I visited a toy brand that sells science kits and has them made under contract. It wants a kit from which a child builds a two-legged walking robot with an empty drink can as its body, run by sunlight alone. It is a cheap product, and they expect to sell 100,000 a year.

What they need:
- **Can:** the standard 355 ml size, 66 mm across and 122 mm tall, with a 52 mm standing ring, weighing up to 15 g. The child supplies it and can change it.
- **Power:** no battery. The brand's stock solar cell, 36 x 24 mm, gives 1.2 V and 0.09 W in full sun, and the robot should still walk in 80 % of full sun.
- **Aim:** the cell must face the sun within 30 degrees, from a sun 20 degrees up in front to one overhead, and stay where it is set.
- **Walking:** half a metre a minute on a smooth, level table. It must not fall over if shade stops it on one foot.
- **Size:** with the can, at most 220 mm tall, 140 mm wide and 100 g.
- **Building:** for children from eight. No tools, bottled glue or soldering. No joint may need more than 50 N from a thumb, and the robot must come apart again by hand.
- **Teaching:** the drive stays in view while it runs.
- **Family:** the brand plans other models from the same pieces, so the limbs should offer spare places to join things.
- **Standards:** EN 71 and ASTM F963.

It will be used indoors by a window and outdoors on dry days, and it will be dropped from tables.

The contractor is a typical toy maker with moulding, a toolroom, printing, assembly and packing. It buys in wire goods, stampings, turned parts, rubber, card, small motors and electronics.

---

## What 0.09 W must lift

The robot should weigh about 90 g with its can, so it pushes on the floor with 0.09 × 9.81 = 0.88 N. A 6 x 12 mm coreless motor suits the cell: about 0.035 N mm at 9,000 rpm.

I set the crank throw at 5 mm. Weight times throw, 0.88 × 5 = 4.4 N mm, gives the scale of the crank torque. Over the real path of the feet I estimate 2.7 N mm for the lift and 3 N mm for dry pivots, so 5.7 N mm in all, still to be tested.

The other hard case is the child: a 50 N thumb is far more than any walking load.

## Three choices that make it walk

| Choice | Option | What decides |
|---|---|---|
| Balance on one foot | Plain soles side by side | Soles that may not overlap reach the robot's middle at best, so the weight stands on their edge. Rejected |
| | **Prongs that cross under the body** | Each reaches 59.5 mm inward from a foot 40.5 mm off the middle, so 19 mm past it |
| Guiding the leg's top | Pin in a slot | Rubs along about 10 mm in each swing. Rejected |
| | **Rocking arm** | Swings 30 degrees on a 4.9 mm pin: 2.45 × 0.52 = 1.3 mm of rubbing, and about 1 mm more at the leg |
| Reduction | Two compound gears, 78 : 1 | 0.035 × 78 = 2.7 N mm even without losses, under the 5.7 needed. Rejected |
| | **Three compound gears, 321 : 1** | 0.035 × 321 × 0.6 = 6.7 N mm at 28 rpm |

Each side is therefore a four-bar linkage: a 5 mm crank, 49 mm from hip to leg top, a 20.8 mm arm and 46 mm between the fixed pivots. Shortest plus longest is 54 mm against 67 mm for the other two, so the crank turns right round.

The hip moves 5 mm each way. With the guided top 49 mm above it and the sole 48 mm below, the sole moves about 10 mm each way. Two steps of 20 mm, less the change of feet, give about 35 mm a turn.

## Prongs that must not trip each other

The prongs are 7 mm wide and 2.7 mm thick. On one foot the two inner tips share 0.88 × 40.5 / 59.5 = 0.6 N, which stresses each root to under 3 MPa.

The toe prongs cross early in the lift. The back of each falls away at 18 degrees, most at its tip. I estimate that the lifted toe prong passes 5.1 mm over the standing one, and 1.3 mm with all play and flex used up.

## Gears to look at

The gears have module 0.4. An 8-tooth pinion drives a 22-tooth idler, then three equal compound gears of 37 and 9 teeth, then a 37-tooth output gear. One compound gear used three times saves two moulds.

At the cell's limit the crank gets an estimated 9.8 N mm. That is 9.8 / 7.4 = 1.3 N on the last mesh, light for acetal 1.8 mm wide. A child who forces a leg with 50 N at its hip puts up to 50 × 5 / 7.4 = 34 N there, which would break a tooth. The output gear must slip on its shaft first, so the shaft must lose the knurl that it now has there; the grip is still to be worked out.

The output shaft is round, 2.4 mm, where it runs in the shells. Its ends are hexagons 2 mm across flats, small enough to pass through the 2.5 mm bearings. If the floor pushed straight up under one leg, the hexagon's root would see 0.88 × 35 = 31 N mm, or 31 / 0.83 = 37 MPa, which steel carries easily. A drum cover pressed on at 45 N, 20 mm out, would bend it with 900 / 0.83 = 1,080 MPa, far past its yield, unless a finger backs the drum.

Windows at the front and rear of the gearbox show the train, and each kind of gear has its own colour.

## Joints for a thumb

Most fixed joints are pegs and plugs with 0.015 to 0.05 mm of interference over short lengths. Beyond that, the longer pegs only guide. I size them for about 45 N.

Hips and leg tops turn on split 4 mm snap pins with 0.2 mm of play. Their barbs have 45 degree backs, so a pull frees them. Each shoulder has a separate split pin, freed by a push on its end. The shells and ankles also have sprung hooks.

## Holding the can and aiming the cell

The can stands on a bar between uprights 67 mm apart. If a child presses an upright in with nothing under the bar, a 50 N thumb acts 29 mm out and bends it with 1,450 N mm. Side walls of 1.3 mm would see 1,450 / 40 = 36 MPa, close to ABS's strength. They are 2.4 mm thick and see 1,450 / 66 = 22 MPa.

One rubber band ties the can to the uprights. This band and a second one hold the panel support to its front, so changing the can needs no tool.

The solar tray snaps into a fork that clicks every 45 degrees. Behind the can it would lie in the shade: the rim would stand 68 mm above the cell's front edge and only 16.5 mm ahead of it, and shade part of the cell from any sun in front that is lower than about 76 degrees. The tray therefore sits in front of the can, where it rests level or with its outer edge 45 degrees down. Level, it is at most 22.5 degrees off a sun from 67.5 degrees up to overhead. Lowered, it is at most 25 degrees off a sun from 20 to 67.5 degrees up. It also folds up, past two more clicks, until it meets the can about 94 degrees from level.

The balance allows this. I estimate that the rest of the robot has its weight 3 mm ahead of the crank shaft. The panel and its support add 7.4 g at 58 mm, which makes (82.6 × 3 + 7.4 × 58) / 90 = 7.5 mm. At mid-step the standing foot's prongs reach 31 mm ahead of the shaft and 20 mm behind it, so more than 20 mm is left each way. At the ends of a step the foot is 10 mm further forward or back, and at least 13 mm is left.

## Pieces and processes

At 100,000 a year every plastic piece we make is injection moulded. There are 39 of them in a kit, from 29 moulds.

| Pieces | Material | Process and what it asks |
|---|---|---|
| Shells, socket block, clamps, cradle, uprights, legs, feet, push pins, panel support | Yellow ABS | Injection moulding; walls mostly 1.2 to 1.5 mm, 0.6 degree draft on the deeper shapes, straight where a joint grips |
| Straps, output ends, drums and covers, toes, heels, arms, eye backings, tray | Green ABS | The same |
| Pinion, idler, compound and output gears | Acetal | Injection moulding; teeth in one mould half, gates clear of the running faces |
| Four shafts | Cold-heading steel C10C | Headed from wire by a supplier, knurled on the round where pressed, plated |
| Two sponge pads | Foam | Die cut from self-adhesive strip |

We buy the motor, spring terminals, cell, bands and googly eyes.

## One circuit, no switch

The cell's two leads, soldered on before packing, are pinched in slots in the tray's floor, so a tug spares the solder. They hang down in front of the can, one on each side of the gearbox, and run to two coil springs that stand out of the gearbox floor, where the child hooks them in.

The motor arrives soldered to these springs. Its black lead is too short to reach the front seat, so the springs can't be swapped.

## Building and taking apart

1. The pinion comes pressed on the motor, and the idler and output gears on their shafts. Lay down the right shell. Add the gear shafts, the motor with its terminals, the output shaft, the gears, the socket block and the clamps. Sleeves in the shell keep the shafts upright.
2. Close the left shell and press on the straps.
3. Fit the output ends, then the drums half a turn apart, and their covers, with a finger behind the drum.
4. Plug in the cradle and uprights, with a finger under the bar.
5. Build the legs and snap them on, then the arms and shoulder pins.
6. Add the can, panel support, bands, eyes and panel.

Service runs backwards. Only the eyes and the cell's pads stay stuck, and the pinion, idler gear and output gear stay on their shafts.

## Check against the brief

The model that follows still lacks the slit joints asked for below and the output gear's slipping fit, and they hold up its release.

- **Can:** met; uprights 67 mm apart for 66 mm.
- **Height and width:** met; 199 mm of 220, and 122 mm of 140, measured over the tubes on the feet.
- **Mass:** 90 g estimated; to be weighed.
- **80 % sun:** to be tested; I estimate that 70 % is enough with the cell square to the sun. At 30 degrees off it would get only 0.8 × 0.87 = 69 %, but it is at most 25 degrees off and gets 0.8 × 0.91 = 73 %. That is close: if the pivots rub more than I estimate, the reduction must rise, for which there is speed to spare.
- **Half a metre a minute:** 35 × 28 = 980 mm by calculation; to be tested.
- **Upright on one foot:** to be tested; the prongs reach 19 mm past the middle, but play and flex may roll the body about 3 degrees.
- **Aim:** at most 25 degrees off the sun by calculation, and out of the can's shade; the holding force of the clicks is to be tested.
- **No tools, bottled glue or soldering:** met; eyes and pads are self-adhesive, the leads come soldered, and the rest presses, snaps or ties.
- **50 N joints that come apart:** missed in some kits; 0.015 mm of moulding scatter on a 0.015 mm fit doubles 45 N to 90 N. The press joints must be slit so that they spring, except those of the pinion, idler gear and output gear, which we pack already pressed on their shafts. The slit joints' force and hold are to be tested, and whether the prongs still clear each other.
- **Drive in view:** met; the windows are 21.6 mm wide, with only a 4 mm strap across them.
- **Spare joining places:** met, with pegs, tubes, eyes and clips on the limbs.
- **Toy standards and drops:** to be tested.
- **Sun and window:** not shown; sunlight ages stretched natural rubber, so the bands' grade and life must be settled.
- **Cost:** not costed; 29 moulds weigh on a cheap kit.

Weak spots:
- The interferences are smaller than normal moulding scatter. The core pins must be adjusted to the first mouldings, but that only centres the fits and doesn't narrow their scatter.
- The 1.3 mm between crossing prongs is thin, and must be worked out anew with the flex of the slit joints.
- With all play taken up, the output mesh has a contact ratio of only 1.1.
- An upright that came out tight and takes 90 N still brings the bar to 90 × 29 / 66 = 40 MPa, about ABS's strength, if nothing is under it. Until the joints are slit, the finger under the bar matters.

design.py (build123d, millimetres) builds the pieces and their assembly, and ends with product, the parts list, where each made piece names the folder of its shop programs. Its other words: bodies: what moves as one, the first standing still; joins: how the copies of a body hold; joints: a tree, each at 0 in the pose drawn; loops: pins that close a linkage; couples: gears, screws, belts and cables; cables: drawn only; order: each copy with the way it comes from, and how far; show: about six seconds of the product at work; in_place: wound, tied or threaded where it sits; yearly: how many are made in a year; spec: the ratings, loads, sizes and flows of such a product; drives: what moves each axis; tools: tool points with their payload; balances: it walks, flies, swims or balances. Part 1 of 2:

FILE: design.py
"""Solar can walker: a snap-together biped that carries an empty drink can.

x runs to the robot's left, y to its rear. Each side is a four-bar linkage: the crank drum
drives the middle of the leg, and the arm is the rocker that guides the leg's top.
"""
import math

from build123d import *


# Moulding and fits
WALL = 1.3
DRAFT = 0.6
PRESS, PLUG_PRESS = 0.015, 0.03  # interference of solid pegs and shafts, and of thin-walled or short ones: each goes home under a thumb's 45 N
LAND, SHORT_LAND = 2.9, 1.5  # lengths over which they grip, without draft
SLIP = 0.04  # clearance of the rest of a peg or socket, which only guides
PLAY, END_PLAY = 0.2, 0.1  # of the snap pins in their eyes, and at each thrust face
GAP = 0.15  # between pieces that pass each other
LEAD = 0.3  # lead-in chamfer

# Linkage, as (y, z)
CRANK = Vector(0, 53)
THROW = 5  # the lifted prong passes 5.1 over the standing one, and 1.3 with all play and flex taken up
CRANK_ANGLE = 19  # the left pin stands this far behind bottom centre
SHOULDER = Vector(9.5, 98)
LEG_TILT = 12.6  # the standing leg leans forward
ARM_TILT = 19.5  # and its arm hangs forward
LEG_TOP = Vector(-2.2, 49)  # top eye of the leg, from its hip

# Split snap pins: each prong bends 0.3 over 5.8 to 7 of length, a strain of 1.6 % at most
PIN_D, BARB, BARB_L, NOSE_L, NOSE_D = 4, 0.4, 1.6, 1, 2.5
ARM_SLIT, HIP_SLIT, PUSH_SLIT = (1, 7), (1.6, 7.6), (1.4, 8.2)  # width and depth
EYE_D, RECESS_D, RECESS_L, PUSH_RECESS_L = PIN_D + PLAY, 5.6, 1.7, 1.2
PUSH_D, PUSH_HEAD_D, PUSH_HEAD_L = 4.9, 6.4, 1.2  # shank and head of the shoulder's push pin
THRUST_D = 5.6  # collar round the crank pin, on which the leg bears
DETENT_T, DETENT_L = 1, 5.7  # the arms that back the pressed ankles and shells

# Gears: module 0.4, 20 degrees, ratio 37/8 x 37/9 x 37/9 x 37/9 = 321; the contact ratio is 1.1 with all play taken up
MODULE, PRESSURE, SHIFT, BACKLASH = 0.4, 20, 0.4, 0.1
MOTOR_TEETH, IDLER_TEETH, WHEEL_TEETH, PINION_TEETH = 8, 22, 37, 9
WHEEL_W, PINION_W, OUTPUT_W = 1.5, 3.2, 1.8
HUB_D, HUB_L = 2.8, 0.2  # boss on which a compound gear runs
WEB_D, WEB_DEPTH, GATE_R = (5.2, 11.8), 0.4, 4.2  # sunk web of the wheels, which takes the gate
FIRST_X = 9.4  # outer face of the first wheel
SECOND_X = FIRST_X - WHEEL_W - 0.6
THIRD_X = FIRST_X - WHEEL_W - PINION_W - END_PLAY - HUB_L
OUTPUT_X = SECOND_X - WHEEL_W - PINION_W - 1  # 1 clear of the second pinion, whose teeth it overlaps
MESH = MODULE * (WHEEL_TEETH + PINION_TEETH) / 2
IDLER_MESH = MODULE * ((WHEEL_TEETH + IDLER_TEETH) / 2 - 2 * SHIFT)
MOTOR_MESH = MODULE * (IDLER_TEETH + MOTOR_TEETH) / 2
FRONT_ANGLE, IDLER_ANGLE, MOTOR_ANGLE = 196, 25, -79  # lines of centres
SHAFT_D, SHAFT_L, IDLER_SHAFT_L, SHAFT_PLAY, SHAFT_CHAMFER = 1.5, 16, 22, 0.1, 0.2
IDLER_W, OUTPUT_HUB_W = 3, 3.3  # over the hubs; the shafts are knurled where they are pressed in
IDLER_STOP, OUTPUT_STOP = (2.6, 0.6), (3.6, 0.7)  # diameter and length of the collars against which these gears are pressed
HEX_AF, HEX_L, AXLE_D = 2, 42, 2.4  # both legs hang on the hexagon ends; between them the shaft is round
END_AF, END_L, END_SOCKET = 4, 11.8, 8.8
HEX_LAND, END_LAND = 2, 1.8  # over which the output end grips the shaft, and the drum the output end
MOTOR_D, MOTOR_L, MOTOR_SHAFT_D, MOTOR_SHAFT_L, MOTOR_X = 6, 12, 0.8, 4.1, 5.6  # 612 coreless motor
COLLAR_D, COLLAR_L, MOTOR_PINION_W, PINION_BORE = 4.4, 1.3, 2.2, 0.76

# Gearbox, about the crank axis
BOX_X, BOX_IN = 12, 10.8
BOX_Y, BOX_FLOOR, BOX_TOP = 16, -18.8, 15.5
CHANNEL_Y, CHANNEL_Z, NECK_Y = 8.1, 9.2, 10.8
SILL_TOP, SILL_BOTTOM = -8, -14.2
TOP_BAR, LOW_BAR, BAR_D, BAR_HOLE_D = (10.1, 13.5), (16.8, -23.1), 4, 2
BAR_PEG_D, BAR_PEG_L, PEG_LAND, SEAT_D = 1.5, 2.6, 1, 3.5  # the pegs that join the shells, and the neck on which a clamp sits
CLAMP_W = 4.4
BOSS_D, BEARING_D, SPACER_D, BOSS_X, BORE_X = 3.6, 4.8, 4.4, FIRST_X + HUB_L + END_PLAY, 11.2  # shaft seats
SHAFT_X = IDLER_SHAFT_L / 2 - SHAFT_L  # pressed end of the two gear shafts
TONGUE_X, TONGUE_Y, TONGUE_T = 2.8, 9.3, 1.6
STRAP_W, STRAP_BACK, STRAP_PEG_D = 4, 12.7, 1.9
STRAP_TOP_PEGS, STRAP_LOW_PEGS = (12.6, 9.4), (-10.8, -15.4)
STRAP_KNEE, STRAP_FOOT = (16.9, -8.5), (19.7, -17.5)  # ends of the slanted face that lies on the clamp
TERMINAL_Y, TERMINAL_STEPS = 8.4, ((6, 2.4), (4.4, 4.2), (3, 4.2))  # diameter and length of each coil
TAIL_L, TAIL_Z = 6, 1.2  # end of the wire, to which the motor's lead is soldered
TERMINAL_Z = BOX_FLOOR + WALL

# Crank drum, along x from the middle of the robot
DRUM_D, DRUM_NECK_D, DRUM_HUB_D = 17.2, 12, 6.6
DRUM_HUB_X, FLANGE_X, DRUM_X, DRUM_END = 12.6, 17.6, 24, 43.6
DRUM_DISC, DRUM_CONE = 1.5, 0.25
CROSS_X, CROSS_D = 32.4, 6.4
SPIGOT_D, SPIGOT_L, SPIGOT_PRESS = 8.4, 2.6, 0.05  # the thin tube by which the cover is pressed in

# Cradle
CRADLE_Z = CRANK.Y + BOX_TOP
CRADLE_X, CRADLE_Y, CRADLE_H = 43, 7.8, 8
PLUG_X, PLUG_Y, PLUG_L = (1, 9), 6.5, 5
PLUG_HALF = PLUG_Y + PLUG_PRESS / 2
UPRIGHT_X, UPRIGHT_W, UPRIGHT_STEP, UPRIGHT_H = 33.5, 9.3, 20, 32  # 67 apart, for cans of 66 +- 0.5
TONGUE_W, TONGUE_FRONT, TONGUE_REAR, TONGUE_R = 8.7, -7, 6, 1
SOCKET_X = (UPRIGHT_X + WALL, CRADLE_X - WALL)

# Leg, about its hip: u to the rear, v along the front edge
LEG_X, LEG_W = 44, 6
LEG_FRONT, LEG_SOLE, LEG_KNEE, LEG_HEEL, LEG_TOP_R = -9.1, -45.8, (12.1, -12), 6.6, 4.2
HIP_BOSS_D, HIP_BOSS_L, SPARE_EYE = 6.6, 5.6, (1.6, 27.5)
PEG_V, PEG_COLLAR, PEG_TIP = 43.6, -13.6, -25
FORK_U, FORK_V = ((-7.4, -4.6), (2.4, 5.2)), (-37.4, -32)  # the foot's two prongs
ANKLE_U, ANKLE_W = -1.1, 2.2  # the detent between them
COUPLER_U, COUPLER_V = (-5, -0.6), (-30, -18)  # plug of the right leg and socket of the left one, for other builds

# Foot, about the middle of its sole
FOOT_X, FOOT_Y = 40.5, -3
FOOT_HALF, FOOT_TOP, FOOT_IN = 21, 16.7, -6
FOOT_OUT, FOOT_BACK = LEG_X + LEG_W - FOOT_X, LEG_X - FOOT_X
FORK_L = 13
TOE_W, TOE_H, TOE_TIP, TOE_CREST, TOE_STEP = 5, 7, 41.5, 28, 27
ROOT_X, LUG_OUT = -4.2, 3  # inner face of the toe's root, and outer edge of the lug over it
POST_X, POST_Y, POST_NECK = (-2.6, 1.2), (22.4, 25.6), 4.8  # the toe's post, which is tied to the box above this height
PRONG_T, PRONG_W, PRONG_L, PRONG_BEVEL = 2.7, 7, 59.5, (1.5, 0.9)
TOE_PRONG, HEEL_PRONG = 21.3, 16  # edge nearest the middle of the foot
RAMP_SLOPE, RAMP_SKEW = 18, 7  # the back of the toe's prong falls away, most at its tip, where the other toe rises over it

# Arm, about its shoulder
ARM_X, ARM_W, ARM_R = 51, 6, 3.8
ARM_BOSS_L = 1.5  # the shoulder's eye stands out on the inside, so that the arm can't rock and let the lifted foot sag
ARM_OUTLINE = [(ARM_R, ARM_R), (-23.4, ARM_R), (-25, -6), (-18.6, -44.7), (-4.3, -44.7), (-4.1, -18.3), (ARM_R, -5.5)]
HAND_U, HAND_V, HAND_X, HAND_NIB_V = (-17.4, -5.2), (-54, -44), (1.8, 5), -48.4

# Can (standard 355 ml, 66 x 122), bands and eyes
CAN_D, CAN_H, CAN_Y, CAN_RING_D, CAN_RIM_D = 66, 122, -2.5, 52, 59
CAN_Z = CRADLE_Z + CRADLE_H
BAND_Z, BAND_W, BAND_T = (105.5, 118.3), 1.5, 1.1
EYE_ANGLE, EYE_OFFSET, GOOGLY_D, PUPIL_D, PUPIL_DROP = 40, 2.5, 14, 9, 2.1  # where both bands lie on the can, between the panel support and the upright
BACKING_D, JAW_H, CARD_T, DOME_H = 14.6, 2.2, 0.8, 3

# Panel support, tray and cell
SUPPORT_Y = CAN_Y + CAN_D / 2
SUPPORT_W, SUPPORT_T, NOTCH, SUPPORT_Z = 6, 6, 1.2, (99, 123)
HINGE, TRAY_TILT = Vector(36.5, 129), 0  # drawn as if behind the can; TO_FRONT turns the panel to the can's front
FORK_ANGLE, TOOTH_ANGLE = TRAY_TILT + 45, TRAY_TILT - 67.5
HINGE_D, RIB_D, RIB_PITCH, RIB_T, FORK_W = 3, 5.4, 5, 1.1, 3.6
CLICKS, CLICK_H, CLICK_SLOPE, PINCH = 8, 0.25, 22, 0.03  # shallow flutes in the middle of the hinge bar, into which a tooth on the sprung jaw presses
JAW_L, JAW_T, JAW_GAP = 4.5, 1.25, 2  # 10 N mm turn the tray; its weight asks 1.3, and the bands hold 20
TRAY_X, TRAY_Y, TRAY_BAR, TRAY_DEPTH, RAIL_H, RAIL_RIB_Y = 22.5, 17.3, 19, 4.5, 3.1, 12.3
LOOP_X, LOOP_Y, LOOP_Z, LOOP_T = 11, 11, -11, 3  # in the outer half, so that it clears the support when the tray is lowered
CELL, SPONGE, SPONGE_X, LEAD_X, LEAD_D = (36, 24, 2.5), (7, 16, 2), 14, 7, 1.3
SPONGE_Z = WALL - TRAY_DEPTH


def polar(length, angle):
    return Vector(length, 0).rotate(Axis.Z, angle)


def bearing(a, b):
    """Direction from a to b, in degrees."""
    return math.degrees(math.atan2(b.Y - a.Y, b.X - a.X))


def turned(point, angle):
    return Vector(point).rotate(Axis.Z, angle)


AXLE = Vector(0, 0)
FRONT_SHAFT = polar(MESH, FRONT_ANGLE)
LOW_SHAFT = polar(MESH, FRONT_ANGLE + 60)
IDLER_SHAFT = LOW_SHAFT + polar(IDLER_MESH, IDLER_ANGLE)
MOTOR_AXIS = IDLER_SHAFT + polar(MOTOR_MESH, MOTOR_ANGLE)

LEFT_HIP = CRANK + polar(THROW, CRANK_ANGLE - 90)
RIGHT_HIP = CRANK + polar(THROW, CRANK_ANGLE + 90)
LEFT_TOP = LEFT_HIP + turned(LEG_TOP, LEG_TILT)
ARM_PIN = turned(LEFT_TOP - SHOULDER, ARM_TILT)
SPAN = (SHOULDER - RIGHT_HIP).length
RIGHT_TOP = RIGHT_HIP + polar(LEG_TOP.length, bearing(RIGHT_HIP, SHOULDER) + math.degrees(
    math.acos((LEG_TOP.length**2 + SPAN**2 - ARM_PIN.length**2) / (2 * LEG_TOP.length * SPAN))))
RIGHT_LEG_TILT = LEG_TILT + bearing(RIGHT_HIP, RIGHT_TOP) - bearing(LEFT_HIP, LEFT_TOP)
RIGHT_ARM_TILT = (ARM_TILT + bearing(SHOULDER, LEFT_TOP) - bearing(SHOULDER, RIGHT_TOP)) % 360


# Features

def side(x):
    return Plane.YZ.offset(x)


def level(z):
    return Plane.XY.offset(z)


def front(y):
    """Sketches in (x, z); a positive height runs forward."""
    return Plane.XZ.offset(-y)


def box_points(us, vs):
    return [(us[0], vs[0]), (us[1], vs[0]), (us[1], vs[1]), (us[0], vs[1])]


def both_ways(half):
    """The closed outline of a half that is mirrored across the sketch's v axis."""
    return [*half, *((-u, v) for u, v in reversed(half))]


def pad(plane, points, height, draft=0.0, mode=Mode.ADD, round_off=None):
    """Extrudes an outline along the plane's normal. round_off: {corner: radius}."""
    points = [Vector(p) for p in points]
    anticlockwise = sum(a.cross(b).Z for a, b in zip(points, points[1:] + points[:1])) > 0
    with BuildSketch() as outline:
        Polygon(*(points if anticlockwise else points[::-1]), align=None)
        for corner, radius in (round_off or {}).items():
            fillet(outline.vertices().sort_by_distance(points[corner])[0], radius)
    return extrude(plane * outline.sketch, height, dir=plane.z_dir, taper=draft, mode=mode)


def pocket(plane, points, depth, draft=0.0, round_off=None):
    return pad(plane, points, depth, draft, Mode.SUBTRACT, round_off)


def post(plane, at, d, height, draft=0.0, lead=0.0, mode=Mode.ADD):
    """A round boss; lead chamfers its free end."""
    tip = d / 2 - abs(height) * math.tan(math.radians(draft))
    end = [(tip, height - math.copysign(lead, height)), (tip - lead, height)] if lead else [(tip, height)]
    return spin(plane, at, [(0, 0), (d / 2, 0), *end, (0, height)], mode)


def bore(plane, at, d, depth, draft=0.0, lead=0.0):
    """A round hole; lead chamfers its mouth."""
    tip = d / 2 - abs(depth) * math.tan(math.radians(draft))
    mouth = [(d / 2 + lead, 0), (d / 2, math.copysign(lead, depth))] if lead else [(d / 2, 0)]
    return spin(plane, at, [(0, 0), *mouth, (tip, depth), (0, depth)], Mode.SUBTRACT)


def spin(plane, at, points, mode=Mode.ADD):
    """Revolves (radius, height) points about the plane's normal through at."""
    origin = plane.from_local_coords(Vector(at))
    with BuildSketch(Plane(origin, plane.x_dir, -plane.y_dir)) as section:
        Polygon(*points, align=None)
    return revolve(section.sketch, Axis(origin, plane.z_dir), mode=mode)


def peg(plane, at, d, length, land, press=PRESS):
    """A peg for a hole of diameter d: it grips over land at its root, and only guides beyond."""
    way, tight, free = math.copysign(1, length), (d + press) / 2, (d - SLIP) / 2
    tip = free - (abs(length) - land) * math.tan(math.radians(DRAFT))
    spin(plane, at, [(0, 0), (tight, 0), (tight, way * land), (free, way * (land + 0.2)), (tip, length - way * LEAD), (tip - LEAD, length), (0, length)])


def guide(shaft, d, floor, end, land=SHORT_LAND, land_d=None):
    """A bore along x that holds a shaft over land from floor (tightly, with land_d), and runs on with draft to its lead-in at end."""
    way, r = math.copysign(1, end - floor), (land_d or d) / 2
    wide = d / 2 + (abs(end - floor) - land - LEAD) * math.tan(math.radians(DRAFT))
    step = [(d / 2, floor + way * (land + 0.2))] if land_d else []
    spin(side(0), shaft, [(0, floor), (r, floor), (r, floor + way * land), *step, (wide, end - way * LEAD), (wide + LEAD, end), (0, end)], Mode.SUBTRACT)


def mouth(plane, us, vs, way):
    """The lead-in of a square socket that opens in the plane and runs along way x its normal."""
    (u0, u1), (v0, v1) = sorted(us), sorted(vs)
    pocket(plane, box_points((u0 - LEAD, u1 + LEAD), (v0 - LEAD, v1 + LEAD)), way * (LEAD + 0.1), 45)


def seat(z, xs, ys, depth, mode):
    """A plug or socket that runs down from z: drafted at first, then straight where it grips."""
    flare = (depth - LAND) * math.tan(math.radians(DRAFT))
    xs, ys = sorted(xs), sorted(ys)
    pad(level(z), box_points((xs[0] - flare, xs[1] + flare), (ys[0] - flare, ys[1] + flare)), LAND - depth, DRAFT, mode)
    pad(level(z + LAND - depth), box_points(xs, ys), -LAND, mode=mode)
    if mode == Mode.SUBTRACT:
        mouth(level(z), xs, ys, -1)


def hexagon(across_flats):
    """With a flat on +u."""
    return [polar(across_flats / math.sqrt(3), 30 + 60 * k) for k in range(6)]


def hexagon_socket(x, across_flats, depth, land, press, draft=0.0):
    """Opens at x with a lead-in, guides, and grips over land before its floor, on which the shaft stops."""
    wide = across_flats + SLIP + 2 * (depth - land) * math.tan(math.radians(draft))
    pocket(side(x), hexagon(wide + 2 * LEAD), LEAD + 0.1, 45)
    pocket(side(x), hexagon(wide), depth - land, draft)
    pocket(side(x), hexagon(across_flats - press), depth)


def snap_pin(plane, at, length, barb_w=None, d=PIN_D, draft=0.0):
    """A pin that rises length from the plane to its two barbs, which point along the sketch's v.
    Each barb is the pin's own round, set off, so that no corner has to pass the eye. Its 45 degree back lets go at about 10 N."""
    at, way, r = Vector(at), math.copysign(1, length), d / 2
    tip, rise = length + way * BARB_L, PIN_D / 2 + BARB - r
    nose = [(r, tip - way * NOSE_L), (NOSE_D / 2, tip), (0, tip)]
    with BuildPart(mode=Mode.PRIVATE) as pin:
        for s in (1, -1):
            spin(plane, at + Vector(0, s * rise), [(0, length - way * BARB), (r - 2 * BARB, length - way * BARB), (r, length + way * BARB), *nose])
        if barb_w:
            pad(plane, box_points((at.X - barb_w / 2, at.X + barb_w / 2), (at.Y - PIN_D, at.Y + PIN_D)), tip + way, mode=Mode.INTERSECT)
        spin(plane, at, [(0, 0), (r + abs(length) * math.tan(math.radians(draft)), 0), (r, length), *nose])
    add(pin.part)


def slit(tip, at, size, way):
    """Splits a snap pin whose tip is at x = tip and points along way; the root is rounded."""
    at, (width, depth) = Vector(at), size
    lean = (depth + 1) * math.tan(math.radians(DRAFT)) / 2
    root, end = (tip - way * depth, width / 2 - lean), (tip + way, width / 2 + lean)
    outline = [(x, at.Y + s * half) for (x, half), s in ((root, -1), (end, -1), (end, 1), (root, 1))]
    pocket(front(at.X + THRUST_D / 2 + 0.05), outline, THRUST_D + 0.1, round_off={0: width / 4, 3: width / 4})


def detent_plane(root, along, barb, width):
    return Plane(root, barb, Vector(barb).cross(Vector(along))).offset(-width / 2)


def detent(root, along, barb, width):
    """A springy arm that runs from root to its barb, whose 45 degree back lets go under a pull; root lies on the barb's side."""
    tip, lean = DETENT_L + BARB_L, math.tan(math.radians(DRAFT))
    profile = [(-DETENT_T, -0.2), (0, -0.2), (lean * DETENT_L, DETENT_L), (BARB + 0.1, DETENT_L + BARB), (BARB + 0.1, tip - NOSE_L), (-0.1, tip), (lean * tip - DETENT_T, tip)]
    with BuildPart(mode=Mode.PRIVATE) as arm:
        pad(detent_plane(root, along, barb, width), profile, width)
        pad(Plane(root, barb, along).offset(-0.2), box_points((-2, 2), (-width / 2, width / 2)), tip + 1, DRAFT, Mode.INTERSECT)
    add(arm.part)


def teeth(x, width, count, shift):
    """Involute spur teeth from x toward -x, with one tooth on +y."""
    pitch = MODULE * count / 2
    base = pitch * math.cos(math.radians(PRESSURE))
    root, tip = pitch + MODULE * (shift - 1.25), pitch + MODULE * (shift + (0.85 if shift > 0 else 1))
    thick = MODULE * (math.pi / 2 + 2 * shift * math.tan(math.radians(PRESSURE))) - BACKLASH / 2

    def involute(r):
        angle = math.acos(min(base / r, 1))
        return math.tan(angle) - angle

    def flank(r, centre, way):
        return polar(r, centre + way * math.degrees(thick / (2 * pitch) + involute(pitch) - involute(r)))

    start = max(base, root)
    radii = (start, (start + tip) / 2, tip)
    with BuildSketch(side(x)) as profile:
        with BuildLine():
            for k in range(count):
                centre, following = 360 * k / count, 360 * (k + 1) / count
                ThreePointArc(*(flank(r, centre, -1) for r in radii))
                Line(flank(tip, centre, -1), flank(tip, centre, 1))
                ThreePointArc(*(flank(r, centre, 1) for r in reversed(radii)))
                gap = (start, root) if start > root else (root,)
                Polyline(*(flank(r, centre, 1) for r in gap), *(flank(r, following, -1) for r in reversed(gap)))
        make_face()
    extrude(profile.sketch, width, dir=(-1, 0, 0))


def sunk_web():
    """Sinks the face of a wheel between hub and rim, so that the gate's scar lies below it."""
    inner, outer = (d / 2 for d in WEB_D)
    spin(side(0), AXLE, [(inner, 0), (outer, 0), (outer - WEB_DEPTH, -WEB_DEPTH), (inner + WEB_DEPTH, -WEB_DEPTH)], Mode.SUBTRACT)


def other_hand(part):
    with BuildPart() as piece:
        add(part)
        mirror(about=Plane.YZ, mode=Mode.REPLACE)
    return piece.part


# Gearbox

SHELL_OUTLINE = both_ways([(CHANNEL_Y, CHANNEL_Z), (CHANNEL_Y, BOX_TOP), (NECK_Y, BOX_TOP - 0.2), (NECK_Y, 6.7),
                           (BOX_Y, 3.7), (BOX_Y, SILL_BOTTOM), (12.8, BOX_FLOOR)])
SHELL_ROOM = both_ways([(7.4, CHANNEL_Z - WALL), (11.4, 5), (12.6, 7), (21, 7), (21, SILL_TOP), (BOX_Y - 1.4, SILL_TOP),
                        (BOX_Y - 1.4, SILL_BOTTOM + 0.2), (21, SILL_BOTTOM + 0.2), (21, -27), (12.4, -27), (12.4, TERMINAL_Z)])
TONGUE = box_points((-TONGUE_Y, TONGUE_Y), (CHANNEL_Z, CHANNEL_Z + TONGUE_T))
BARS = [(s * y, z) for y, z in (TOP_BAR, LOW_BAR) for s in (1, -1)]
MARK = [(-13.4, 1.6), (-10.8, 0.3), (-10.8, 2.9)]  # a three-cornered window
SIDE_SLOTS = [box_points((11, 13), (-14, -12.9)), box_points((2.9, 3.9), (-14.2, -10.5)),
              box_points((-13.7, -10.7), (-14.1, -13.1)), box_points((-12.7, -11.7), (-15.1, -12.1))]
SIDE_STEP = box_points((-1.5, 12.8), (BOX_FLOOR - 1, SILL_BOTTOM))
# A detent in the right shell's floor clicks into the left one's, should the pegs be slack
FLOOR_DETENT = ((0, 0, BOX_FLOOR + WALL / 2), (1, 0, 0), (0, -1, 0), WALL - 0.05)
FLOOR_SLOT, FLOOR_NOTCH = (box_points(ys, (BOX_FLOOR - 1, TERMINAL_Z + 0.2)) for ys in ((-1.2, 0), (0, DETENT_T + 0.8)))
NOTCH_L = DETENT_L + BARB_L + 0.5


def gearbox_shell(seat_d):
    """What both shells share, from the seam at x = 0 outward; the clamps sit on necks that taper from seat_d."""
    pad(side(0), SHELL_OUTLINE, BOX_X, DRAFT)
    pocket(side(0), SHELL_ROOM, BOX_IN, DRAFT)
    pocket(side(0), TONGUE, TONGUE_X + 0.1)
    for s in (1, -1):
        y, z = LOW_BAR
        post(side(0), (s * TOP_BAR[0], TOP_BAR[1]), BAR_D, BOX_X, DRAFT)
        pad(side(BOX_IN), [(s * 15.8, SILL_BOTTOM), (s * (y + 1.8), z + 0.6), (s * (y - 1.7), z - 0.9), (s * 11, -16)], BOX_X - BOX_IN)
        post(side(BOX_X), (s * y, z), BAR_D + 0.2, CLAMP_W / 2 + 0.1 - BOX_X, DRAFT)
        post(side(CLAMP_W / 2 + 0.2), (s * y, z), seat_d, -CLAMP_W / 2 - 0.2, DRAFT)
        pad(side(0), box_points((s * (NECK_Y - 0.4), s * STRAP_BACK), (7.8, 14.4)), STRAP_W / 2)
        for z in STRAP_TOP_PEGS:
            post(front(s * STRAP_BACK), (0, z), STRAP_PEG_D, -s * 1.8, lead=LEAD)
        bore(level(TERMINAL_Z + 0.2), (0, s * TERMINAL_Y), TERMINAL_STEPS[1][0] + 0.1, -2)
    pocket(side(0), box_points((-30, 30), (-30, 30)), -STRAP_PEG_D)
    pocket(side(BOX_X), MARK, -2)
    for bar in BARS:
        bore(side(BOX_X), bar, BAR_HOLE_D, -6, DRAFT)


def make_left_shell():
    with BuildPart() as piece:
        gearbox_shell(SEAT_D - 3 * SLIP)
        pocket(side(BOX_X), SIDE_STEP, -0.2)
        for slot in SIDE_SLOTS:
            pocket(side(BOX_X), slot, BOX_IN - BOX_X)
        # Seats of the four shafts; their cones catch the tips as the shell comes down
        for shaft, d in ((AXLE, BEARING_D), (FRONT_SHAFT, SPACER_D), (LOW_SHAFT, BOSS_D), (IDLER_SHAFT, BOSS_D)):
            post(side(BOX_IN), shaft, d, BOSS_X - BOX_IN)
        second = SECOND_X + HUB_L + END_PLAY
        with BuildPart(mode=Mode.PRIVATE) as spacer:  # a half ring reaches past the first wheel to the second gear's hub
            post(side(BOSS_X), FRONT_SHAFT, SPACER_D, second - BOSS_X, 2)
            bore(side(BOSS_X), FRONT_SHAFT, SHAFT_D + SLIP + 2 * LEAD, second - BOSS_X)
            pocket(side(BOSS_X), [FRONT_SHAFT + turned(p, bearing(FRONT_SHAFT, LOW_SHAFT)) for p in box_points((0.3, SPACER_D), (-SPACER_D, SPACER_D))], second - BOSS_X)
        add(spacer.part)
        for shaft in (FRONT_SHAFT, LOW_SHAFT):
            bore(side(BOSS_X), shaft, SHAFT_D + SLIP, BORE_X - BOSS_X, lead=LEAD)
        bore(side(BOSS_X), IDLER_SHAFT, SHAFT_D + SHAFT_PLAY, BORE_X - BOSS_X, lead=0.4)
        bore(side(BOSS_X), AXLE, AXLE_D + SHAFT_PLAY, BOX_X - BOSS_X, lead=0.5)
        for bar in BARS:
            bore(side(0), bar, BAR_PEG_D, LAND, lead=0.2)
        stop = [MOTOR_AXIS + Vector(p) for p in box_points((2.4, 3.9), (-1.2, 1.2))]  # keeps the motor in its seat
        pad(side(BOX_IN), stop, MOTOR_X + END_PLAY - BOX_IN, DRAFT)
        pocket(side(DETENT_L), FLOOR_SLOT, BOX_X, -DRAFT)
        pocket(side(NOTCH_L), FLOOR_NOTCH, -NOTCH_L, -DRAFT)
    return piece.part


def make_right_shell():
    with BuildPart() as piece:
        gearbox_shell(SEAT_D + 3 * PRESS)
        # The low pegs grip. The top ones only place the shells, which the straps tie there: each hole rings half a peg of each shell
        for s in (1, -1):
            peg(side(0), (s * LOW_BAR[0], LOW_BAR[1]), BAR_PEG_D, -BAR_PEG_L, PEG_LAND, PLUG_PRESS)
            post(side(0), (s * TOP_BAR[0], TOP_BAR[1]), BAR_PEG_D - SLIP, -BAR_PEG_L, DRAFT, LEAD)
        for s in (1, -1):  # shelves that keep the terminals down
            head = TERMINAL_Z + TERMINAL_STEPS[0][1]
            pad(side(BOX_IN), box_points((s * (TERMINAL_Y - 1.8), s * (TERMINAL_Y + 2.2)), (head, head + 1.4)), 0.5 - BOX_IN, DRAFT)
        mirror(about=Plane.YZ, mode=Mode.REPLACE)
        pocket(side(0), FLOOR_SLOT, -BOX_X, -DRAFT)
        detent(*FLOOR_DETENT)
        # Sleeves that set the gears' end play, and keep all four shafts upright until the box is closed
        low_end = THIRD_X - WHEEL_W - PINION_W - GAP
        front_end = SECOND_X - WHEEL_W - PINION_W - GAP
        idler_end = OUTPUT_X - OUTPUT_W - 0.8
        axle_end = OUTPUT_X - OUTPUT_HUB_W - 0.4
        with BuildPart(mode=Mode.PRIVATE) as sleeves:
            for shaft, d, end in ((LOW_SHAFT, BOSS_D + 0.2, low_end), (FRONT_SHAFT, BOSS_D + 0.3, front_end), (IDLER_SHAFT, BOSS_D + 0.2, idler_end), (AXLE, BEARING_D, axle_end)):
                post(side(-BOX_IN), shaft, d, BOX_IN + end, DRAFT)
            bore(side(front_end), AXLE, 2 * MESH - SHAFT_D + 0.6, idler_end - front_end, DRAFT)  # room for the output gear
        add(sleeves.part)
        pad(side(-BOX_IN), [IDLER_SHAFT + turned(p, MOTOR_ANGLE) for p in box_points((0, MOTOR_MESH), (-1.2, 1.2))], BOX_IN + idler_end, DRAFT)
        for shaft, end in ((FRONT_SHAFT, front_end), (LOW_SHAFT, low_end)):
            guide(shaft, SHAFT_D + SLIP / 2, SHAFT_X, end, SHORT_LAND + SHAFT_CHAMFER, SHAFT_D - PRESS)
        guide(IDLER_SHAFT, SHAFT_D + SHAFT_PLAY, -BORE_X, idler_end)
        guide(AXLE, AXLE_D + SHAFT_PLAY, -BOX_X, axle_end, BOX_X - BOSS_X)
        # Motor seat; the slot for the leads lets it spring, so its drafted bore grips over most of its length
        post(side(-BOX_IN), MOTOR_AXIS, MOTOR_D + 2.7, BOX_IN + low_end, DRAFT)
        pad(side(-BOX_IN), box_points((MOTOR_AXIS.X + 2, BOX_Y - 1), (MOTOR_AXIS.Y - 2.2, MOTOR_AXIS.Y + 1.4)), BOX_IN + low_end - 0.2, DRAFT)
        back = MOTOR_X - MOTOR_L
        bore(side(low_end), MOTOR_AXIS, MOTOR_D + SLIP, back - low_end, DRAFT, LEAD)
        bore(side(back), MOTOR_AXIS, MOTOR_D - 0.8, -back - BOX_IN, 1)
        pocket(side(low_end), [MOTOR_AXIS + turned(p, 180) for p in box_points((0, 5), (-1.2, 1.2))], -BOX_IN - low_end, 1)
    return piece.part


def make_socket_block():
    with BuildPart() as piece:
        pad(level(CHANNEL_Z), box_points((-BOX_IN, BOX_IN), (0.1 - CHANNEL_Y, CHANNEL_Y - 0.1)), BOX_TOP - CHANNEL_Z, DRAFT)
        pad(level(CHANNEL_Z), box_points((-TONGUE_X, TONGUE_X), (-TONGUE_Y - PLUG_PRESS / 2, TONGUE_Y + PLUG_PRESS / 2)), TONGUE_T,
            round_off=dict.fromkeys(range(4), 0.5))
        for s in (1, -1):
            seat(BOX_TOP, [s * x for x in PLUG_X], (-PLUG_Y, PLUG_Y), PLUG_L + 0.1, Mode.SUBTRACT)
    return piece.part


def make_clamp():
    """A ring, trapped between the shoulders of the shells' low bars; its stem carries the strap. Drawn for the rear."""
    y, z = LOW_BAR
    with BuildPart() as piece:
        post(side(-CLAMP_W / 2), (y + 0.8, z + 0.2), 8.6, CLAMP_W)
        pad(side(-CLAMP_W / 2), [(y + 5.1, z + 0.2), (y + 5.2, STRAP_FOOT[1] - 0.1), (STRAP_FOOT[0], STRAP_FOOT[1] - 0.1), STRAP_FOOT, STRAP_KNEE,
                                 (BOX_Y + 0.05, STRAP_KNEE[1]), (BOX_Y + 0.05, SILL_BOTTOM), (y + 0.8, z + 3)], CLAMP_W)
        for s in (1, -1):
            bore(side(s * CLAMP_W / 2), LOW_BAR, SEAT_D, -s * CLAMP_W / 2, lead=0.15)
        for z, tip in zip(STRAP_LOW_PEGS, (19.3, 20.7)):
            post(front(STRAP_KNEE[0]), (0, z), STRAP_PEG_D + PRESS, STRAP_KNEE[0] - tip, lead=0.4)
    return piece.part


STRAP_HOLES = [*((z, STRAP_PEG_D + GAP, STRAP_BACK - 0.5) for z in STRAP_TOP_PEGS), *((z, STRAP_PEG_D, STRAP_KNEE[0] - 0.5) for z in STRAP_LOW_PEGS)]
STRAP_OUTLINE = [(15, 15.1), (STRAP_BACK, 15.1), (STRAP_BACK, 5.8), (12.2, -0.6), (14.7, SILL_TOP + 0.2), (STRAP_KNEE[0] - 0.2, SILL_TOP + 0.2),
                 STRAP_FOOT, (22.2, STRAP_FOOT[1]), (15, 5.8)]


def make_strap():
    """Drawn for the rear."""
    with BuildPart() as piece:
        pad(side(-STRAP_W / 2), STRAP_OUTLINE, STRAP_W, round_off={0: 0.8, 3: 6, 8: 8})
        chamfer(piece.faces().filter_by(Axis.X).edges(), LEAD)
        for z, d, end in STRAP_HOLES:
            bore(front(25), (0, z), d, 25 - end)
    return piece.part


def make_motor():
    """Coreless motor; its front face is at x = 0."""
    with BuildPart() as piece:
        spin(side(0), (0, 0), [(0, -MOTOR_L), (2.8, -MOTOR_L), (MOTOR_D / 2, 0.2 - MOTOR_L), (MOTOR_D / 2, -0.3), (2.7, 0), (0, 0)])
        bore(side(0), (0, 0), MOTOR_SHAFT_D + 0.04, -8)
    return piece.part


def make_motor_shaft():
    with BuildPart() as piece:
        post(side(-7.9), (0, 0), MOTOR_SHAFT_D, 7.9 + MOTOR_SHAFT_L, lead=0.1)
    return piece.part


def make_pinion():
    with BuildPart() as piece:
        teeth(0, MOTOR_PINION_W, MOTOR_TEETH, SHIFT)
        post(side(-MOTOR_PINION_W), AXLE, COLLAR_D, -COLLAR_L)
        guide(AXLE, MOTOR_SHAFT_D + SLIP, 0, -MOTOR_PINION_W - COLLAR_L, SHORT_LAND, PINION_BORE)
    return piece.part


IDLER_GATE, DIMPLE_D = (0, 2.4), 1.6


def make_idler_gear():
    with BuildPart() as piece:
        teeth(0, WHEEL_W, IDLER_TEETH, -SHIFT)
        post(side(-WHEEL_W), AXLE, BOSS_D, WHEEL_W - IDLER_W, lead=0.2)
        bore(side(-IDLER_W), AXLE, SHAFT_D - PLUG_PRESS, IDLER_W, lead=LEAD)
        bore(side(0), IDLER_GATE, DIMPLE_D, -WEB_DEPTH, 15)  # dimple for the gate
    return piece.part


def make_compound_gear():
    with BuildPart() as piece:
        teeth(0, WHEEL_W, WHEEL_TEETH, -SHIFT)
        teeth(-WHEEL_W, PINION_W, PINION_TEETH, SHIFT)
        post(side(0), AXLE, HUB_D, HUB_L)
        sunk_web()
        bore(side(-WHEEL_W - PINION_W), AXLE, SHAFT_D + SHAFT_PLAY, WHEEL_W + PINION_W + HUB_L, lead=LEAD)
    return piece.part


def make_output_gear():
    with BuildPart() as piece:
        teeth(0, OUTPUT_W, WHEEL_TEETH, -SHIFT)
        post(side(-OUTPUT_W), AXLE, 5, OUTPUT_W - OUTPUT_HUB_W, lead=0.2)
        sunk_web()
        bore(side(0), AXLE, AXLE_D - PLUG_PRESS, -OUTPUT_HUB_W, lead=LEAD)
        for s in (1, -1):
            bore(side(0), (0, s * GATE_R), 1.8, -OUTPUT_W)
    return piece.part


def shaft_profile(d, x0, x1, chamfer_size, collar=None):
    """(radius, x) points of a headed shaft; collar: diameter, from, to."""
    r, c = d / 2, chamfer_size
    stop = [(r, collar[1]), (collar[0] / 2, collar[1]), (collar[0] / 2, collar[2]), (r, collar[2])] if collar else []
    return [(0, x0), (r - c, x0), (r, x0 + c), *stop, (r, x1 - c), (r - c, x1), (0, x1)]


GEAR_SHAFT = shaft_profile(SHAFT_D, 0, SHAFT_L, SHAFT_CHAMFER)
IDLER_SPINDLE = shaft_profile(SHAFT_D, -IDLER_SHAFT_L / 2, IDLER_SHAFT_L / 2, SHAFT_CHAMFER, (IDLER_STOP[0], FIRST_X - IDLER_W - IDLER_STOP[1], FIRST_X - IDLER_W))
OUTPUT_SHAFT = shaft_profile(AXLE_D, -HEX_L / 2, HEX_L / 2, 0.5, (OUTPUT_STOP[0], OUTPUT_X, OUTPUT_X + OUTPUT_STOP[1]))
HEX_X = HEX_L / 2 - END_SOCKET  # the journals end here


def make_gear_shaft():
    with BuildPart() as piece:
        spin(side(0), AXLE, GEAR_SHAFT)
    return piece.part


def make_idler_shaft():
    with BuildPart() as piece:
        spin(side(0), AXLE, IDLER_SPINDLE)
    return piece.part


def make_hexagon_shaft():
    """Round where it runs in the shells; its hexagon ends pass through the bearings."""
    with BuildPart() as piece:
        pad(side(-HEX_L / 2), hexagon(HEX_AF), HEX_L)
        post(side(-HEX_X), AXLE, 2 * OUTPUT_STOP[0], 2 * HEX_X)
        spin(side(0), AXLE, OUTPUT_SHAFT, Mode.INTERSECT)
    return piece.part


def make_output_end():
    with BuildPart() as piece:
        pad(side(END_L - END_LAND), hexagon(END_AF), END_LAND)
        pad(side(END_L - END_LAND), hexagon(END_AF), END_LAND - END_L, -DRAFT)  # follows the draft of the drum's socket
        chamfer(piece.faces().sort_by(Axis.X)[-1].edges(), LEAD)
        hexagon_socket(0, HEX_AF, END_SOCKET, HEX_LAND, PRESS)
    return piece.part


def make_terminal():
    """A close-wound spring in three steps; the wide coil stands on z = 0, and the motor's lead is soldered to its tail."""
    # Its turns are drawn as closed rings; those under the box are bent open and nip the cell's bare lead
    wire = 0.6
    outside, z = [], TERMINAL_STEPS[0][1]
    for d, length in TERMINAL_STEPS:
        for _ in range(round(length / wire)):
            outside += [(d / 2 - 0.15, z), (d / 2, z - 0.15), (d / 2, z - wire + 0.15)]
            z -= wire
        outside.append((d / 2 - 0.15, z))
    (head, _), (middle, middle_l), (tip, _) = TERMINAL_STEPS
    inside = [(tip / 2 - wire, z), (tip / 2 - wire, 0.5 - middle_l), (middle / 2 - wire, 0.5 - middle_l), (middle / 2 - wire, 0.5),
              (head / 2 - wire, 0.5), (head / 2 - wire, TERMINAL_STEPS[0][1])]
    with BuildPart() as piece:
        spin(level(0), (0, 0), outside + inside)
        post(side(wire / 2 - head / 2), (0, TAIL_Z), wire, -1.3)
        post(side(-head / 2 - 0.5), (0, TAIL_Z), 2 * wire, head / 2 + 0.5 - TAIL_L, lead=0.2)  # the joint, in its sleeve
    return piece.part


# Cranks: the pin stands at -z, the cover lies on +y

def make_crank_drum():
    r, inner = DRUM_D / 2, DRUM_D / 2 - WALL
    near, far = DRUM_X + DRUM_DISC, DRUM_END - DRUM_DISC
    with BuildPart() as piece:
        spin(side(0), (0, 0), [(0, DRUM_HUB_X), (DRUM_HUB_D / 2, DRUM_HUB_X), (DRUM_HUB_D / 2, FLANGE_X - DRUM_CONE), (r, FLANGE_X), (r, FLANGE_X + 1.3),
                               (DRUM_NECK_D / 2, FLANGE_X + 1.5), (DRUM_NECK_D / 2, DRUM_X - 0.2), (r, DRUM_X), (r, DRUM_END - DRUM_CONE), (1, DRUM_END), (0, DRUM_END)])
        spin(side(0), (0, 0), [(DRUM_HUB_D / 2, FLANGE_X - 1), (DRUM_NECK_D / 2 - 1.2, FLANGE_X - 1), (DRUM_NECK_D / 2 - 1.3, DRUM_X),
                               (DRUM_HUB_D / 2 + 0.1, DRUM_X)], Mode.SUBTRACT)
        with BuildPart(mode=Mode.PRIVATE) as room:
            post(side(0), (0, 0), 2 * inner, DRUM_END)
            pad(front(0), box_points((0, DRUM_END), (-r - 1, r + 1)), -r - 1)
            pad(front(r + 1), box_points((near - 0.1, far + 0.1), (-r - 1, r + 1)), 2 * r + 2, DRAFT, Mode.INTERSECT)
        add(room.part, mode=Mode.SUBTRACT)
        with BuildPart(mode=Mode.PRIVATE) as tube:
            post(front(0), (CROSS_X, 0), SPIGOT_D + 2.1, r, -DRAFT)
            post(side(0), (0, 0), DRUM_D - WALL, DRUM_END, mode=Mode.INTERSECT)
        add(tube.part)
        bore(front(r), (CROSS_X, 0), CROSS_D, 2 * r, -DRAFT)
        bore(front(0), (CROSS_X, 0), SPIGOT_D, SPIGOT_L + 0.2, lead=LEAD)
        for s in (1, -1):  # lugs at the seam
            pad(front(0), box_points((29, 37.5), (s * (r - 0.8), s * (r + 0.8))), 2.2)
        hexagon_socket(DRUM_HUB_X, END_AF, DRUM_X - DRUM_HUB_X, END_LAND, PLUG_PRESS, DRAFT)
        hip, root = (0, -THROW), far + 0.5
        post(side(root), hip, THRUST_D, LEG_X - END_PLAY - root)
        snap_pin(side(root), hip, LEG_X + HIP_BOSS_L - root)
        slit(LEG_X + HIP_BOSS_L + BARB_L, hip, HIP_SLIT, 1)
    return piece.part


def make_drum_cover():
    r = DRUM_D / 2
    near, far = DRUM_X + DRUM_DISC + GAP, DRUM_END - DRUM_DISC - GAP
    with BuildPart() as piece:
        post(side(near), (0, 0), DRUM_D, far - near)
        bore(side(near), (0, 0), DRUM_D - 2 * WALL, far - near)
        pad(front(0), box_points((near, far), (-r - 1, r + 1)), -r - 1, DRAFT, Mode.INTERSECT)
        with BuildPart(mode=Mode.PRIVATE) as tube:
            post(front(0), (CROSS_X, 0), SPIGOT_D + 0.2, -r, -DRAFT)
            post(side(0), (0, 0), DRUM_D - WALL, DRUM_END, mode=Mode.INTERSECT)
        add(tube.part)
        post(front(0), (CROSS_X, 0), SPIGOT_D + SPIGOT_PRESS, SPIGOT_L, lead=LEAD)
        bore(front(-SPIGOT_L), (CROSS_X, 0), CROSS_D, -r - SPIGOT_L, -DRAFT)
    return piece.part


# Cradle

BAR_WALL = 2.4  # side walls of the bar: 50 N on an upright stress them to 22 MPa with nothing under the bar
CRADLE_TROUGH = box_points((WALL, UPRIGHT_X), (BAR_WALL - CRADLE_Y, CRADLE_Y - BAR_WALL))
CRADLE_PEGS = [((36.7, 4.4), 4.6), ((18.3, 4.4), 3)]


def make_cradle_half():
    """The left half; the right one is the same piece turned round."""
    with BuildPart() as piece:
        pad(level(CRADLE_H), box_points((0, CRADLE_X), (-CRADLE_Y, CRADLE_Y)), -CRADLE_H, DRAFT)
        seat(0, (PLUG_X[0] - PLUG_PRESS / 2, PLUG_X[1] + PLUG_PRESS / 2), (-PLUG_HALF, PLUG_HALF), PLUG_L, Mode.ADD)
        chamfer(piece.faces().sort_by(Axis.Z)[0].edges(), LEAD)
        pocket(level(CRADLE_H), CRADLE_TROUGH, WALL - CRADLE_H, DRAFT)
        pocket(level(WALL), box_points((PLUG_X[0] + WALL, PLUG_X[1] - WALL), (WALL - PLUG_Y, PLUG_Y - WALL)), -PLUG_L, DRAFT)
        seat(CRADLE_H, SOCKET_X, (-PLUG_Y, PLUG_Y), PLUG_L + 0.1, Mode.SUBTRACT)
        pocket(level(CRADLE_H - PLUG_L), box_points((SOCKET_X[0] + 0.2, SOCKET_X[1] - 0.2), (0.2 - PLUG_Y, PLUG_Y - 0.2)), WALL + PLUG_L - CRADLE_H, 2 * DRAFT)
        for x, w, h in ((13.9, 1.6, 4), (24.4, 1.1, 1.6), (26.7, 1.1, 1.6)):
            pad(level(0), box_points((x, x + w), (0.3 - CRADLE_Y, CRADLE_Y - 0.3)), -h, DRAFT)
        for place, d in CRADLE_PEGS:
            post(front(CRADLE_Y - 0.3), place, d, -2.3, lead=LEAD)
    return piece.part


UPRIGHT_PIN = (SHOULDER.X, SHOULDER.Y - CAN_Z)
UPRIGHT_ROOMS = [(CRADLE_Y, box_points((WALL, UPRIGHT_W - WALL), (WALL, UPRIGHT_STEP - WALL)), 2 * CRADLE_Y - WALL),
                 (TONGUE_REAR, box_points((WALL, TONGUE_W - WALL), (UPRIGHT_STEP, UPRIGHT_H - WALL)), TONGUE_REAR - TONGUE_FRONT - WALL),
                 (PLUG_HALF, box_points((2 * WALL, UPRIGHT_W - 2 * WALL + 0.2), (WALL - PLUG_L, 0)), 2 * PLUG_Y - WALL)]
LUG_X, LUG_END, LUG_R = UPRIGHT_W - WALL + 0.1, ARM_X - ARM_BOSS_L - END_PLAY - UPRIGHT_X, 3.8
TAB_ROOM = box_points((WALL + 0.3, 6 - WALL), (11.3 + WALL, UPRIGHT_STEP - WALL - 0.4))
KEY_AT = (3.2, 13.6)
PIN_RELIEF = UPRIGHT_STEP - WALL - 0.3  # room for the push pin's head


def upright():
    """What both uprights share; the face toward the can is at x = 0."""
    pad(front(CRADLE_Y), box_points((0, UPRIGHT_W), (0, UPRIGHT_STEP)), 2 * CRADLE_Y, DRAFT)
    pad(level(UPRIGHT_STEP - 0.5), [(0, TONGUE_REAR), (0.15, TONGUE_FRONT), (TONGUE_W - 0.15, TONGUE_FRONT), (TONGUE_W, TONGUE_REAR)],
        UPRIGHT_H - UPRIGHT_STEP + 0.5, round_off={2: TONGUE_R, 1: 0.5})
    pocket(side(-1), [(TONGUE_REAR, UPRIGHT_H), (TONGUE_FRONT, UPRIGHT_H - 0.15), (TONGUE_FRONT, UPRIGHT_H + 1), (TONGUE_REAR, UPRIGHT_H + 1)], UPRIGHT_W + 2)
    x0, x1 = SOCKET_X[0] - UPRIGHT_X - PLUG_PRESS / 2, SOCKET_X[1] - UPRIGHT_X + PLUG_PRESS / 2
    plug = [(x0, 0.5), (x0, LEAD - PLUG_L), (x0 + LEAD, -PLUG_L), (x1 - LEAD, -PLUG_L), (x1, LEAD - PLUG_L), (x1, 0.5)]
    pad(front(PLUG_HALF), plug, LAND)
    pad(front(PLUG_HALF - LAND), plug, 2 * PLUG_HALF - LAND, DRAFT)
    for y, room, depth in UPRIGHT_ROOMS:
        pocket(front(y), room, depth, DRAFT)
    y, z = UPRIGHT_PIN
    pad(front(y), box_points((LUG_X - 0.1, UPRIGHT_W + 0.8), (z - LUG_R, z + LUG_R)), 6.5, DRAFT)
    post(side(LUG_X), UPRIGHT_PIN, 2 * LUG_R - 0.2, LUG_END - LUG_X, lead=0.2)
    bore(side(LUG_X), UPRIGHT_PIN, PUSH_D + PLAY, LUG_END - LUG_X, lead=LEAD)
    pocket(front(TONGUE_REAR), box_points((-1, LUG_X), (PIN_RELIEF, UPRIGHT_H)), -2 * LUG_R - 1)


def make_left_upright():
    with BuildPart() as piece:
        upright()
        pad(front(0.5 - CRADLE_Y), box_points((0.2, 6), (11.3, UPRIGHT_STEP - 0.2)), 8.5, DRAFT, round_off=dict.fromkeys(range(4), 1))
        pocket(front(2 - CRADLE_Y), TAB_ROOM, 10 - WALL, DRAFT)
    return piece.part


def make_right_upright():
    with BuildPart() as piece:
        upright()
        post(front(0.5 - CRADLE_Y), KEY_AT, 6, 6, DRAFT)
        pad(front(0.5 - CRADLE_Y), box_points((5.5, TONGUE_W), (12.6, 14.6)), 6, DRAFT)
        bore(front(2 - CRADLE_Y), KEY_AT, 3.2, 7.5 - WALL, DRAFT)
        mirror(about=Plane.YZ, mode=Mode.REPLACE)
    return piece.part

def make_push_pin():
    """Goes in from the can's side, up to its head at x = 0; it runs in the upright and sits snug in the arm.
    Its split end stands proud of the arm: a push on it cams the barbs in and frees the arm."""
    shank = LUG_END - LUG_X + END_PLAY
    eye_end = ARM_X + ARM_W - PUSH_RECESS_L - UPRIGHT_X - LUG_X
    with BuildPart() as piece:
        post(side(0), (0, 0), PUSH_HEAD_D, -PUSH_HEAD_L, lead=LEAD)
        post(side(0), (0, 0), PUSH_D, shank, lead=LEAD)
        snap_pin(side(shank), (0, 0), eye_end - shank, d=EYE_D - SLIP)
        slit(eye_end + BARB_L, (0, 0), PUSH_SLIT, 1)
        pocket(front(PUSH_D), box_points((1.2, shank - 2), (-0.6, 0.6)), 2 * PUSH_D)  # cores the shank
    return piece.part


# Legs

def leg_outline(inset):
    top = LEG_TOP.Y + LEG_TOP_R
    return [(LEG_FRONT + inset, LEG_SOLE + inset), (LEG_HEEL - inset, LEG_SOLE + inset), (LEG_KNEE[0] - inset, LEG_KNEE[1]),
            (LEG_TOP.X + 3.6 - inset, top + 2.6 - 2 * inset), (LEG_FRONT + inset, top - 4.4 - inset * 0.6)]


def leg():
    """What both legs share; the web's flat face is at x = 0."""
    pad(side(0), leg_outline(0), LEG_W, DRAFT, round_off={3: LEG_TOP_R - 0.2, 2: 6, 4: 0.6})
    pocket(side(LEG_W), leg_outline(WALL - 0.1), WALL - LEG_W, DRAFT, round_off={3: LEG_TOP_R - WALL, 2: 5})
    post(side(WALL), (0, 0), HIP_BOSS_D, HIP_BOSS_L - WALL, DRAFT)
    post(side(WALL), SPARE_EYE, HIP_BOSS_D, HIP_BOSS_L - WALL, DRAFT)
    post(side(WALL), LEG_TOP, 7.4, LEG_W - WALL, DRAFT)
    pad(side(WALL), [(LEG_FRONT + 1, FORK_V[0] - 1.1), (LEG_HEEL + 0.4, FORK_V[0] - 1.1), (LEG_HEEL + 1.6, FORK_V[1] + 1.2), (LEG_FRONT + 1, FORK_V[1] + 1.2)],
        DETENT_L - WALL, DRAFT)
    pocket(side(DETENT_L), box_points((FORK_U[0][1] + 1.1, FORK_U[1][0] - 1.1), (FORK_V[0] - 1.2, FORK_V[1])), WALL - DETENT_L, DRAFT)
    pocket(side(0), box_points((ANKLE_U - ANKLE_W / 2 - 0.2, ANKLE_U + ANKLE_W / 2 + 0.2), (FORK_V[1] - 1.8, FORK_V[1] - 0.03)), WALL)
    for us in FORK_U:
        pocket(side(0), box_points(us, FORK_V), LAND)
        pocket(side(LAND), box_points(us, FORK_V), DETENT_L - LAND, -DRAFT)
        mouth(side(0), us, FORK_V, 1)
    for u in (FORK_U[0][1] - 0.2, FORK_U[1][0] - 1.2):
        pad(side(WALL), box_points((u, u + 1.4), (LEG_SOLE + 1, FORK_V[0] - 1)), 3, DRAFT)
    pocket(side(-1), box_points((FORK_U[0][1] + 1.1, FORK_U[1][0] - 1.1), (LEG_SOLE - 1, LEG_SOLE + 4)), LEG_W + 2, -DRAFT)
    for at in ((0, 0), SPARE_EYE):
        bore(side(0), at, EYE_D, HIP_BOSS_L, lead=LEAD)
    bore(side(LEG_W), LEG_TOP, EYE_D, -LEG_W, lead=LEAD)
    bore(side(0), LEG_TOP, RECESS_D, RECESS_L)
    # The ribbed shoulder peg; the walker does not use it
    spin(front(0), (LEG_W / 2, PEG_V), [(0, -LEG_FRONT - 0.6), (2.5, -LEG_FRONT - 0.6), (2.5, -PEG_COLLAR), (3, -PEG_COLLAR), (3, 1.2 - PEG_COLLAR),
                                        (1.8, 1.2 - PEG_COLLAR), (1.8, -PEG_TIP - 2), (2, -PEG_TIP - 1.8), (2, -PEG_TIP - 0.8), (1.3, -PEG_TIP), (0, -PEG_TIP)])
    pocket(side(0), box_points((PEG_TIP - 1, PEG_TIP + 3.2), (PEG_V - 0.5, PEG_V + 0.5)), LEG_W)
    for u in (-20.6, -18.4, -16.2):
        pocket(side(LEG_W / 2), box_points((u, u + 1.1), (PEG_V - 0.6, PEG_V + 0.6)), LEG_W)
    for u in (-13.4, -11.1):
        pocket(side(LEG_W / 2 + 1), box_points((u, u + 1.1), (PEG_V - 3, PEG_V + 3)), LEG_W)


def make_left_leg():
    with BuildPart() as piece:
        leg()
        (u0, u1), (v0, v1) = COUPLER_U, COUPLER_V
        for us in ((u0, u0 + 1.1), (u1 + 2.4, u1 + 3.5)):
            pad(side(WALL), box_points(us, (v0 - 1, v1)), 3, DRAFT)
        pad(side(WALL), box_points((u0, u1 + 3.5), (v1 - 0.2, v1 + 1.1)), 3, DRAFT)
        pocket(side(0), box_points((u0 + 1.2, u1 + 2.3), (v0 + 0.6, v1 - 0.3)), WALL, -DRAFT)
    return piece.part


def make_right_leg():
    with BuildPart() as piece:
        leg()
        (u0, u1), (v0, v1) = COUPLER_U, COUPLER_V
        pad(side(0), box_points(COUPLER_U, COUPLER_V), -8, DRAFT)
        pocket(side(-8), box_points((u0 + WALL, u1 - WALL), (v0 + WALL, v1 - WALL)), 8, DRAFT)
        mirror(about=Plane.YZ, mode=Mode.REPLACE)
    return piece.part


# Feet

def from_leg(u, v):
    """A point of the leg in the foot's (y, z)."""
    p = LEFT_HIP + turned((u, v), LEG_TILT)
    return p.X - FOOT_Y, p.Y


def foot_front(inset):
    """The part of the box that stands out in front of the leg."""
    (y0, z0), (y1, z1) = from_leg(LEG_FRONT - 0.1 - inset, 0), from_leg(LEG_FRONT - 0.1 - inset, LEG_SOLE)
    back = [(y0 + (y1 - y0) * (z - z0) / (z1 - z0), z) for z in (PRONG_T + inset, FOOT_TOP - inset)]
    return [(inset - FOOT_HALF, PRONG_T + inset), *back, (inset - FOOT_HALF, FOOT_TOP - inset)]


FOOT_ROOM = box_points((WALL - FOOT_HALF, FOOT_HALF - WALL), (PRONG_T + WALL, FOOT_TOP - WALL))
FOOT_TUBE, FOOT_PEG, FOOT_POST, FOOT_STUD = (-2.2, 7.6), (-18.6, 10), (8.3, 14), (-19, 4.7)
ANKLE = ((FOOT_BACK, *from_leg(ANKLE_U, FORK_V[1] - 0.1)), (1, 0, 0), (0, *tuple(polar(1, 90 + LEG_TILT))[:2]), ANKLE_W)
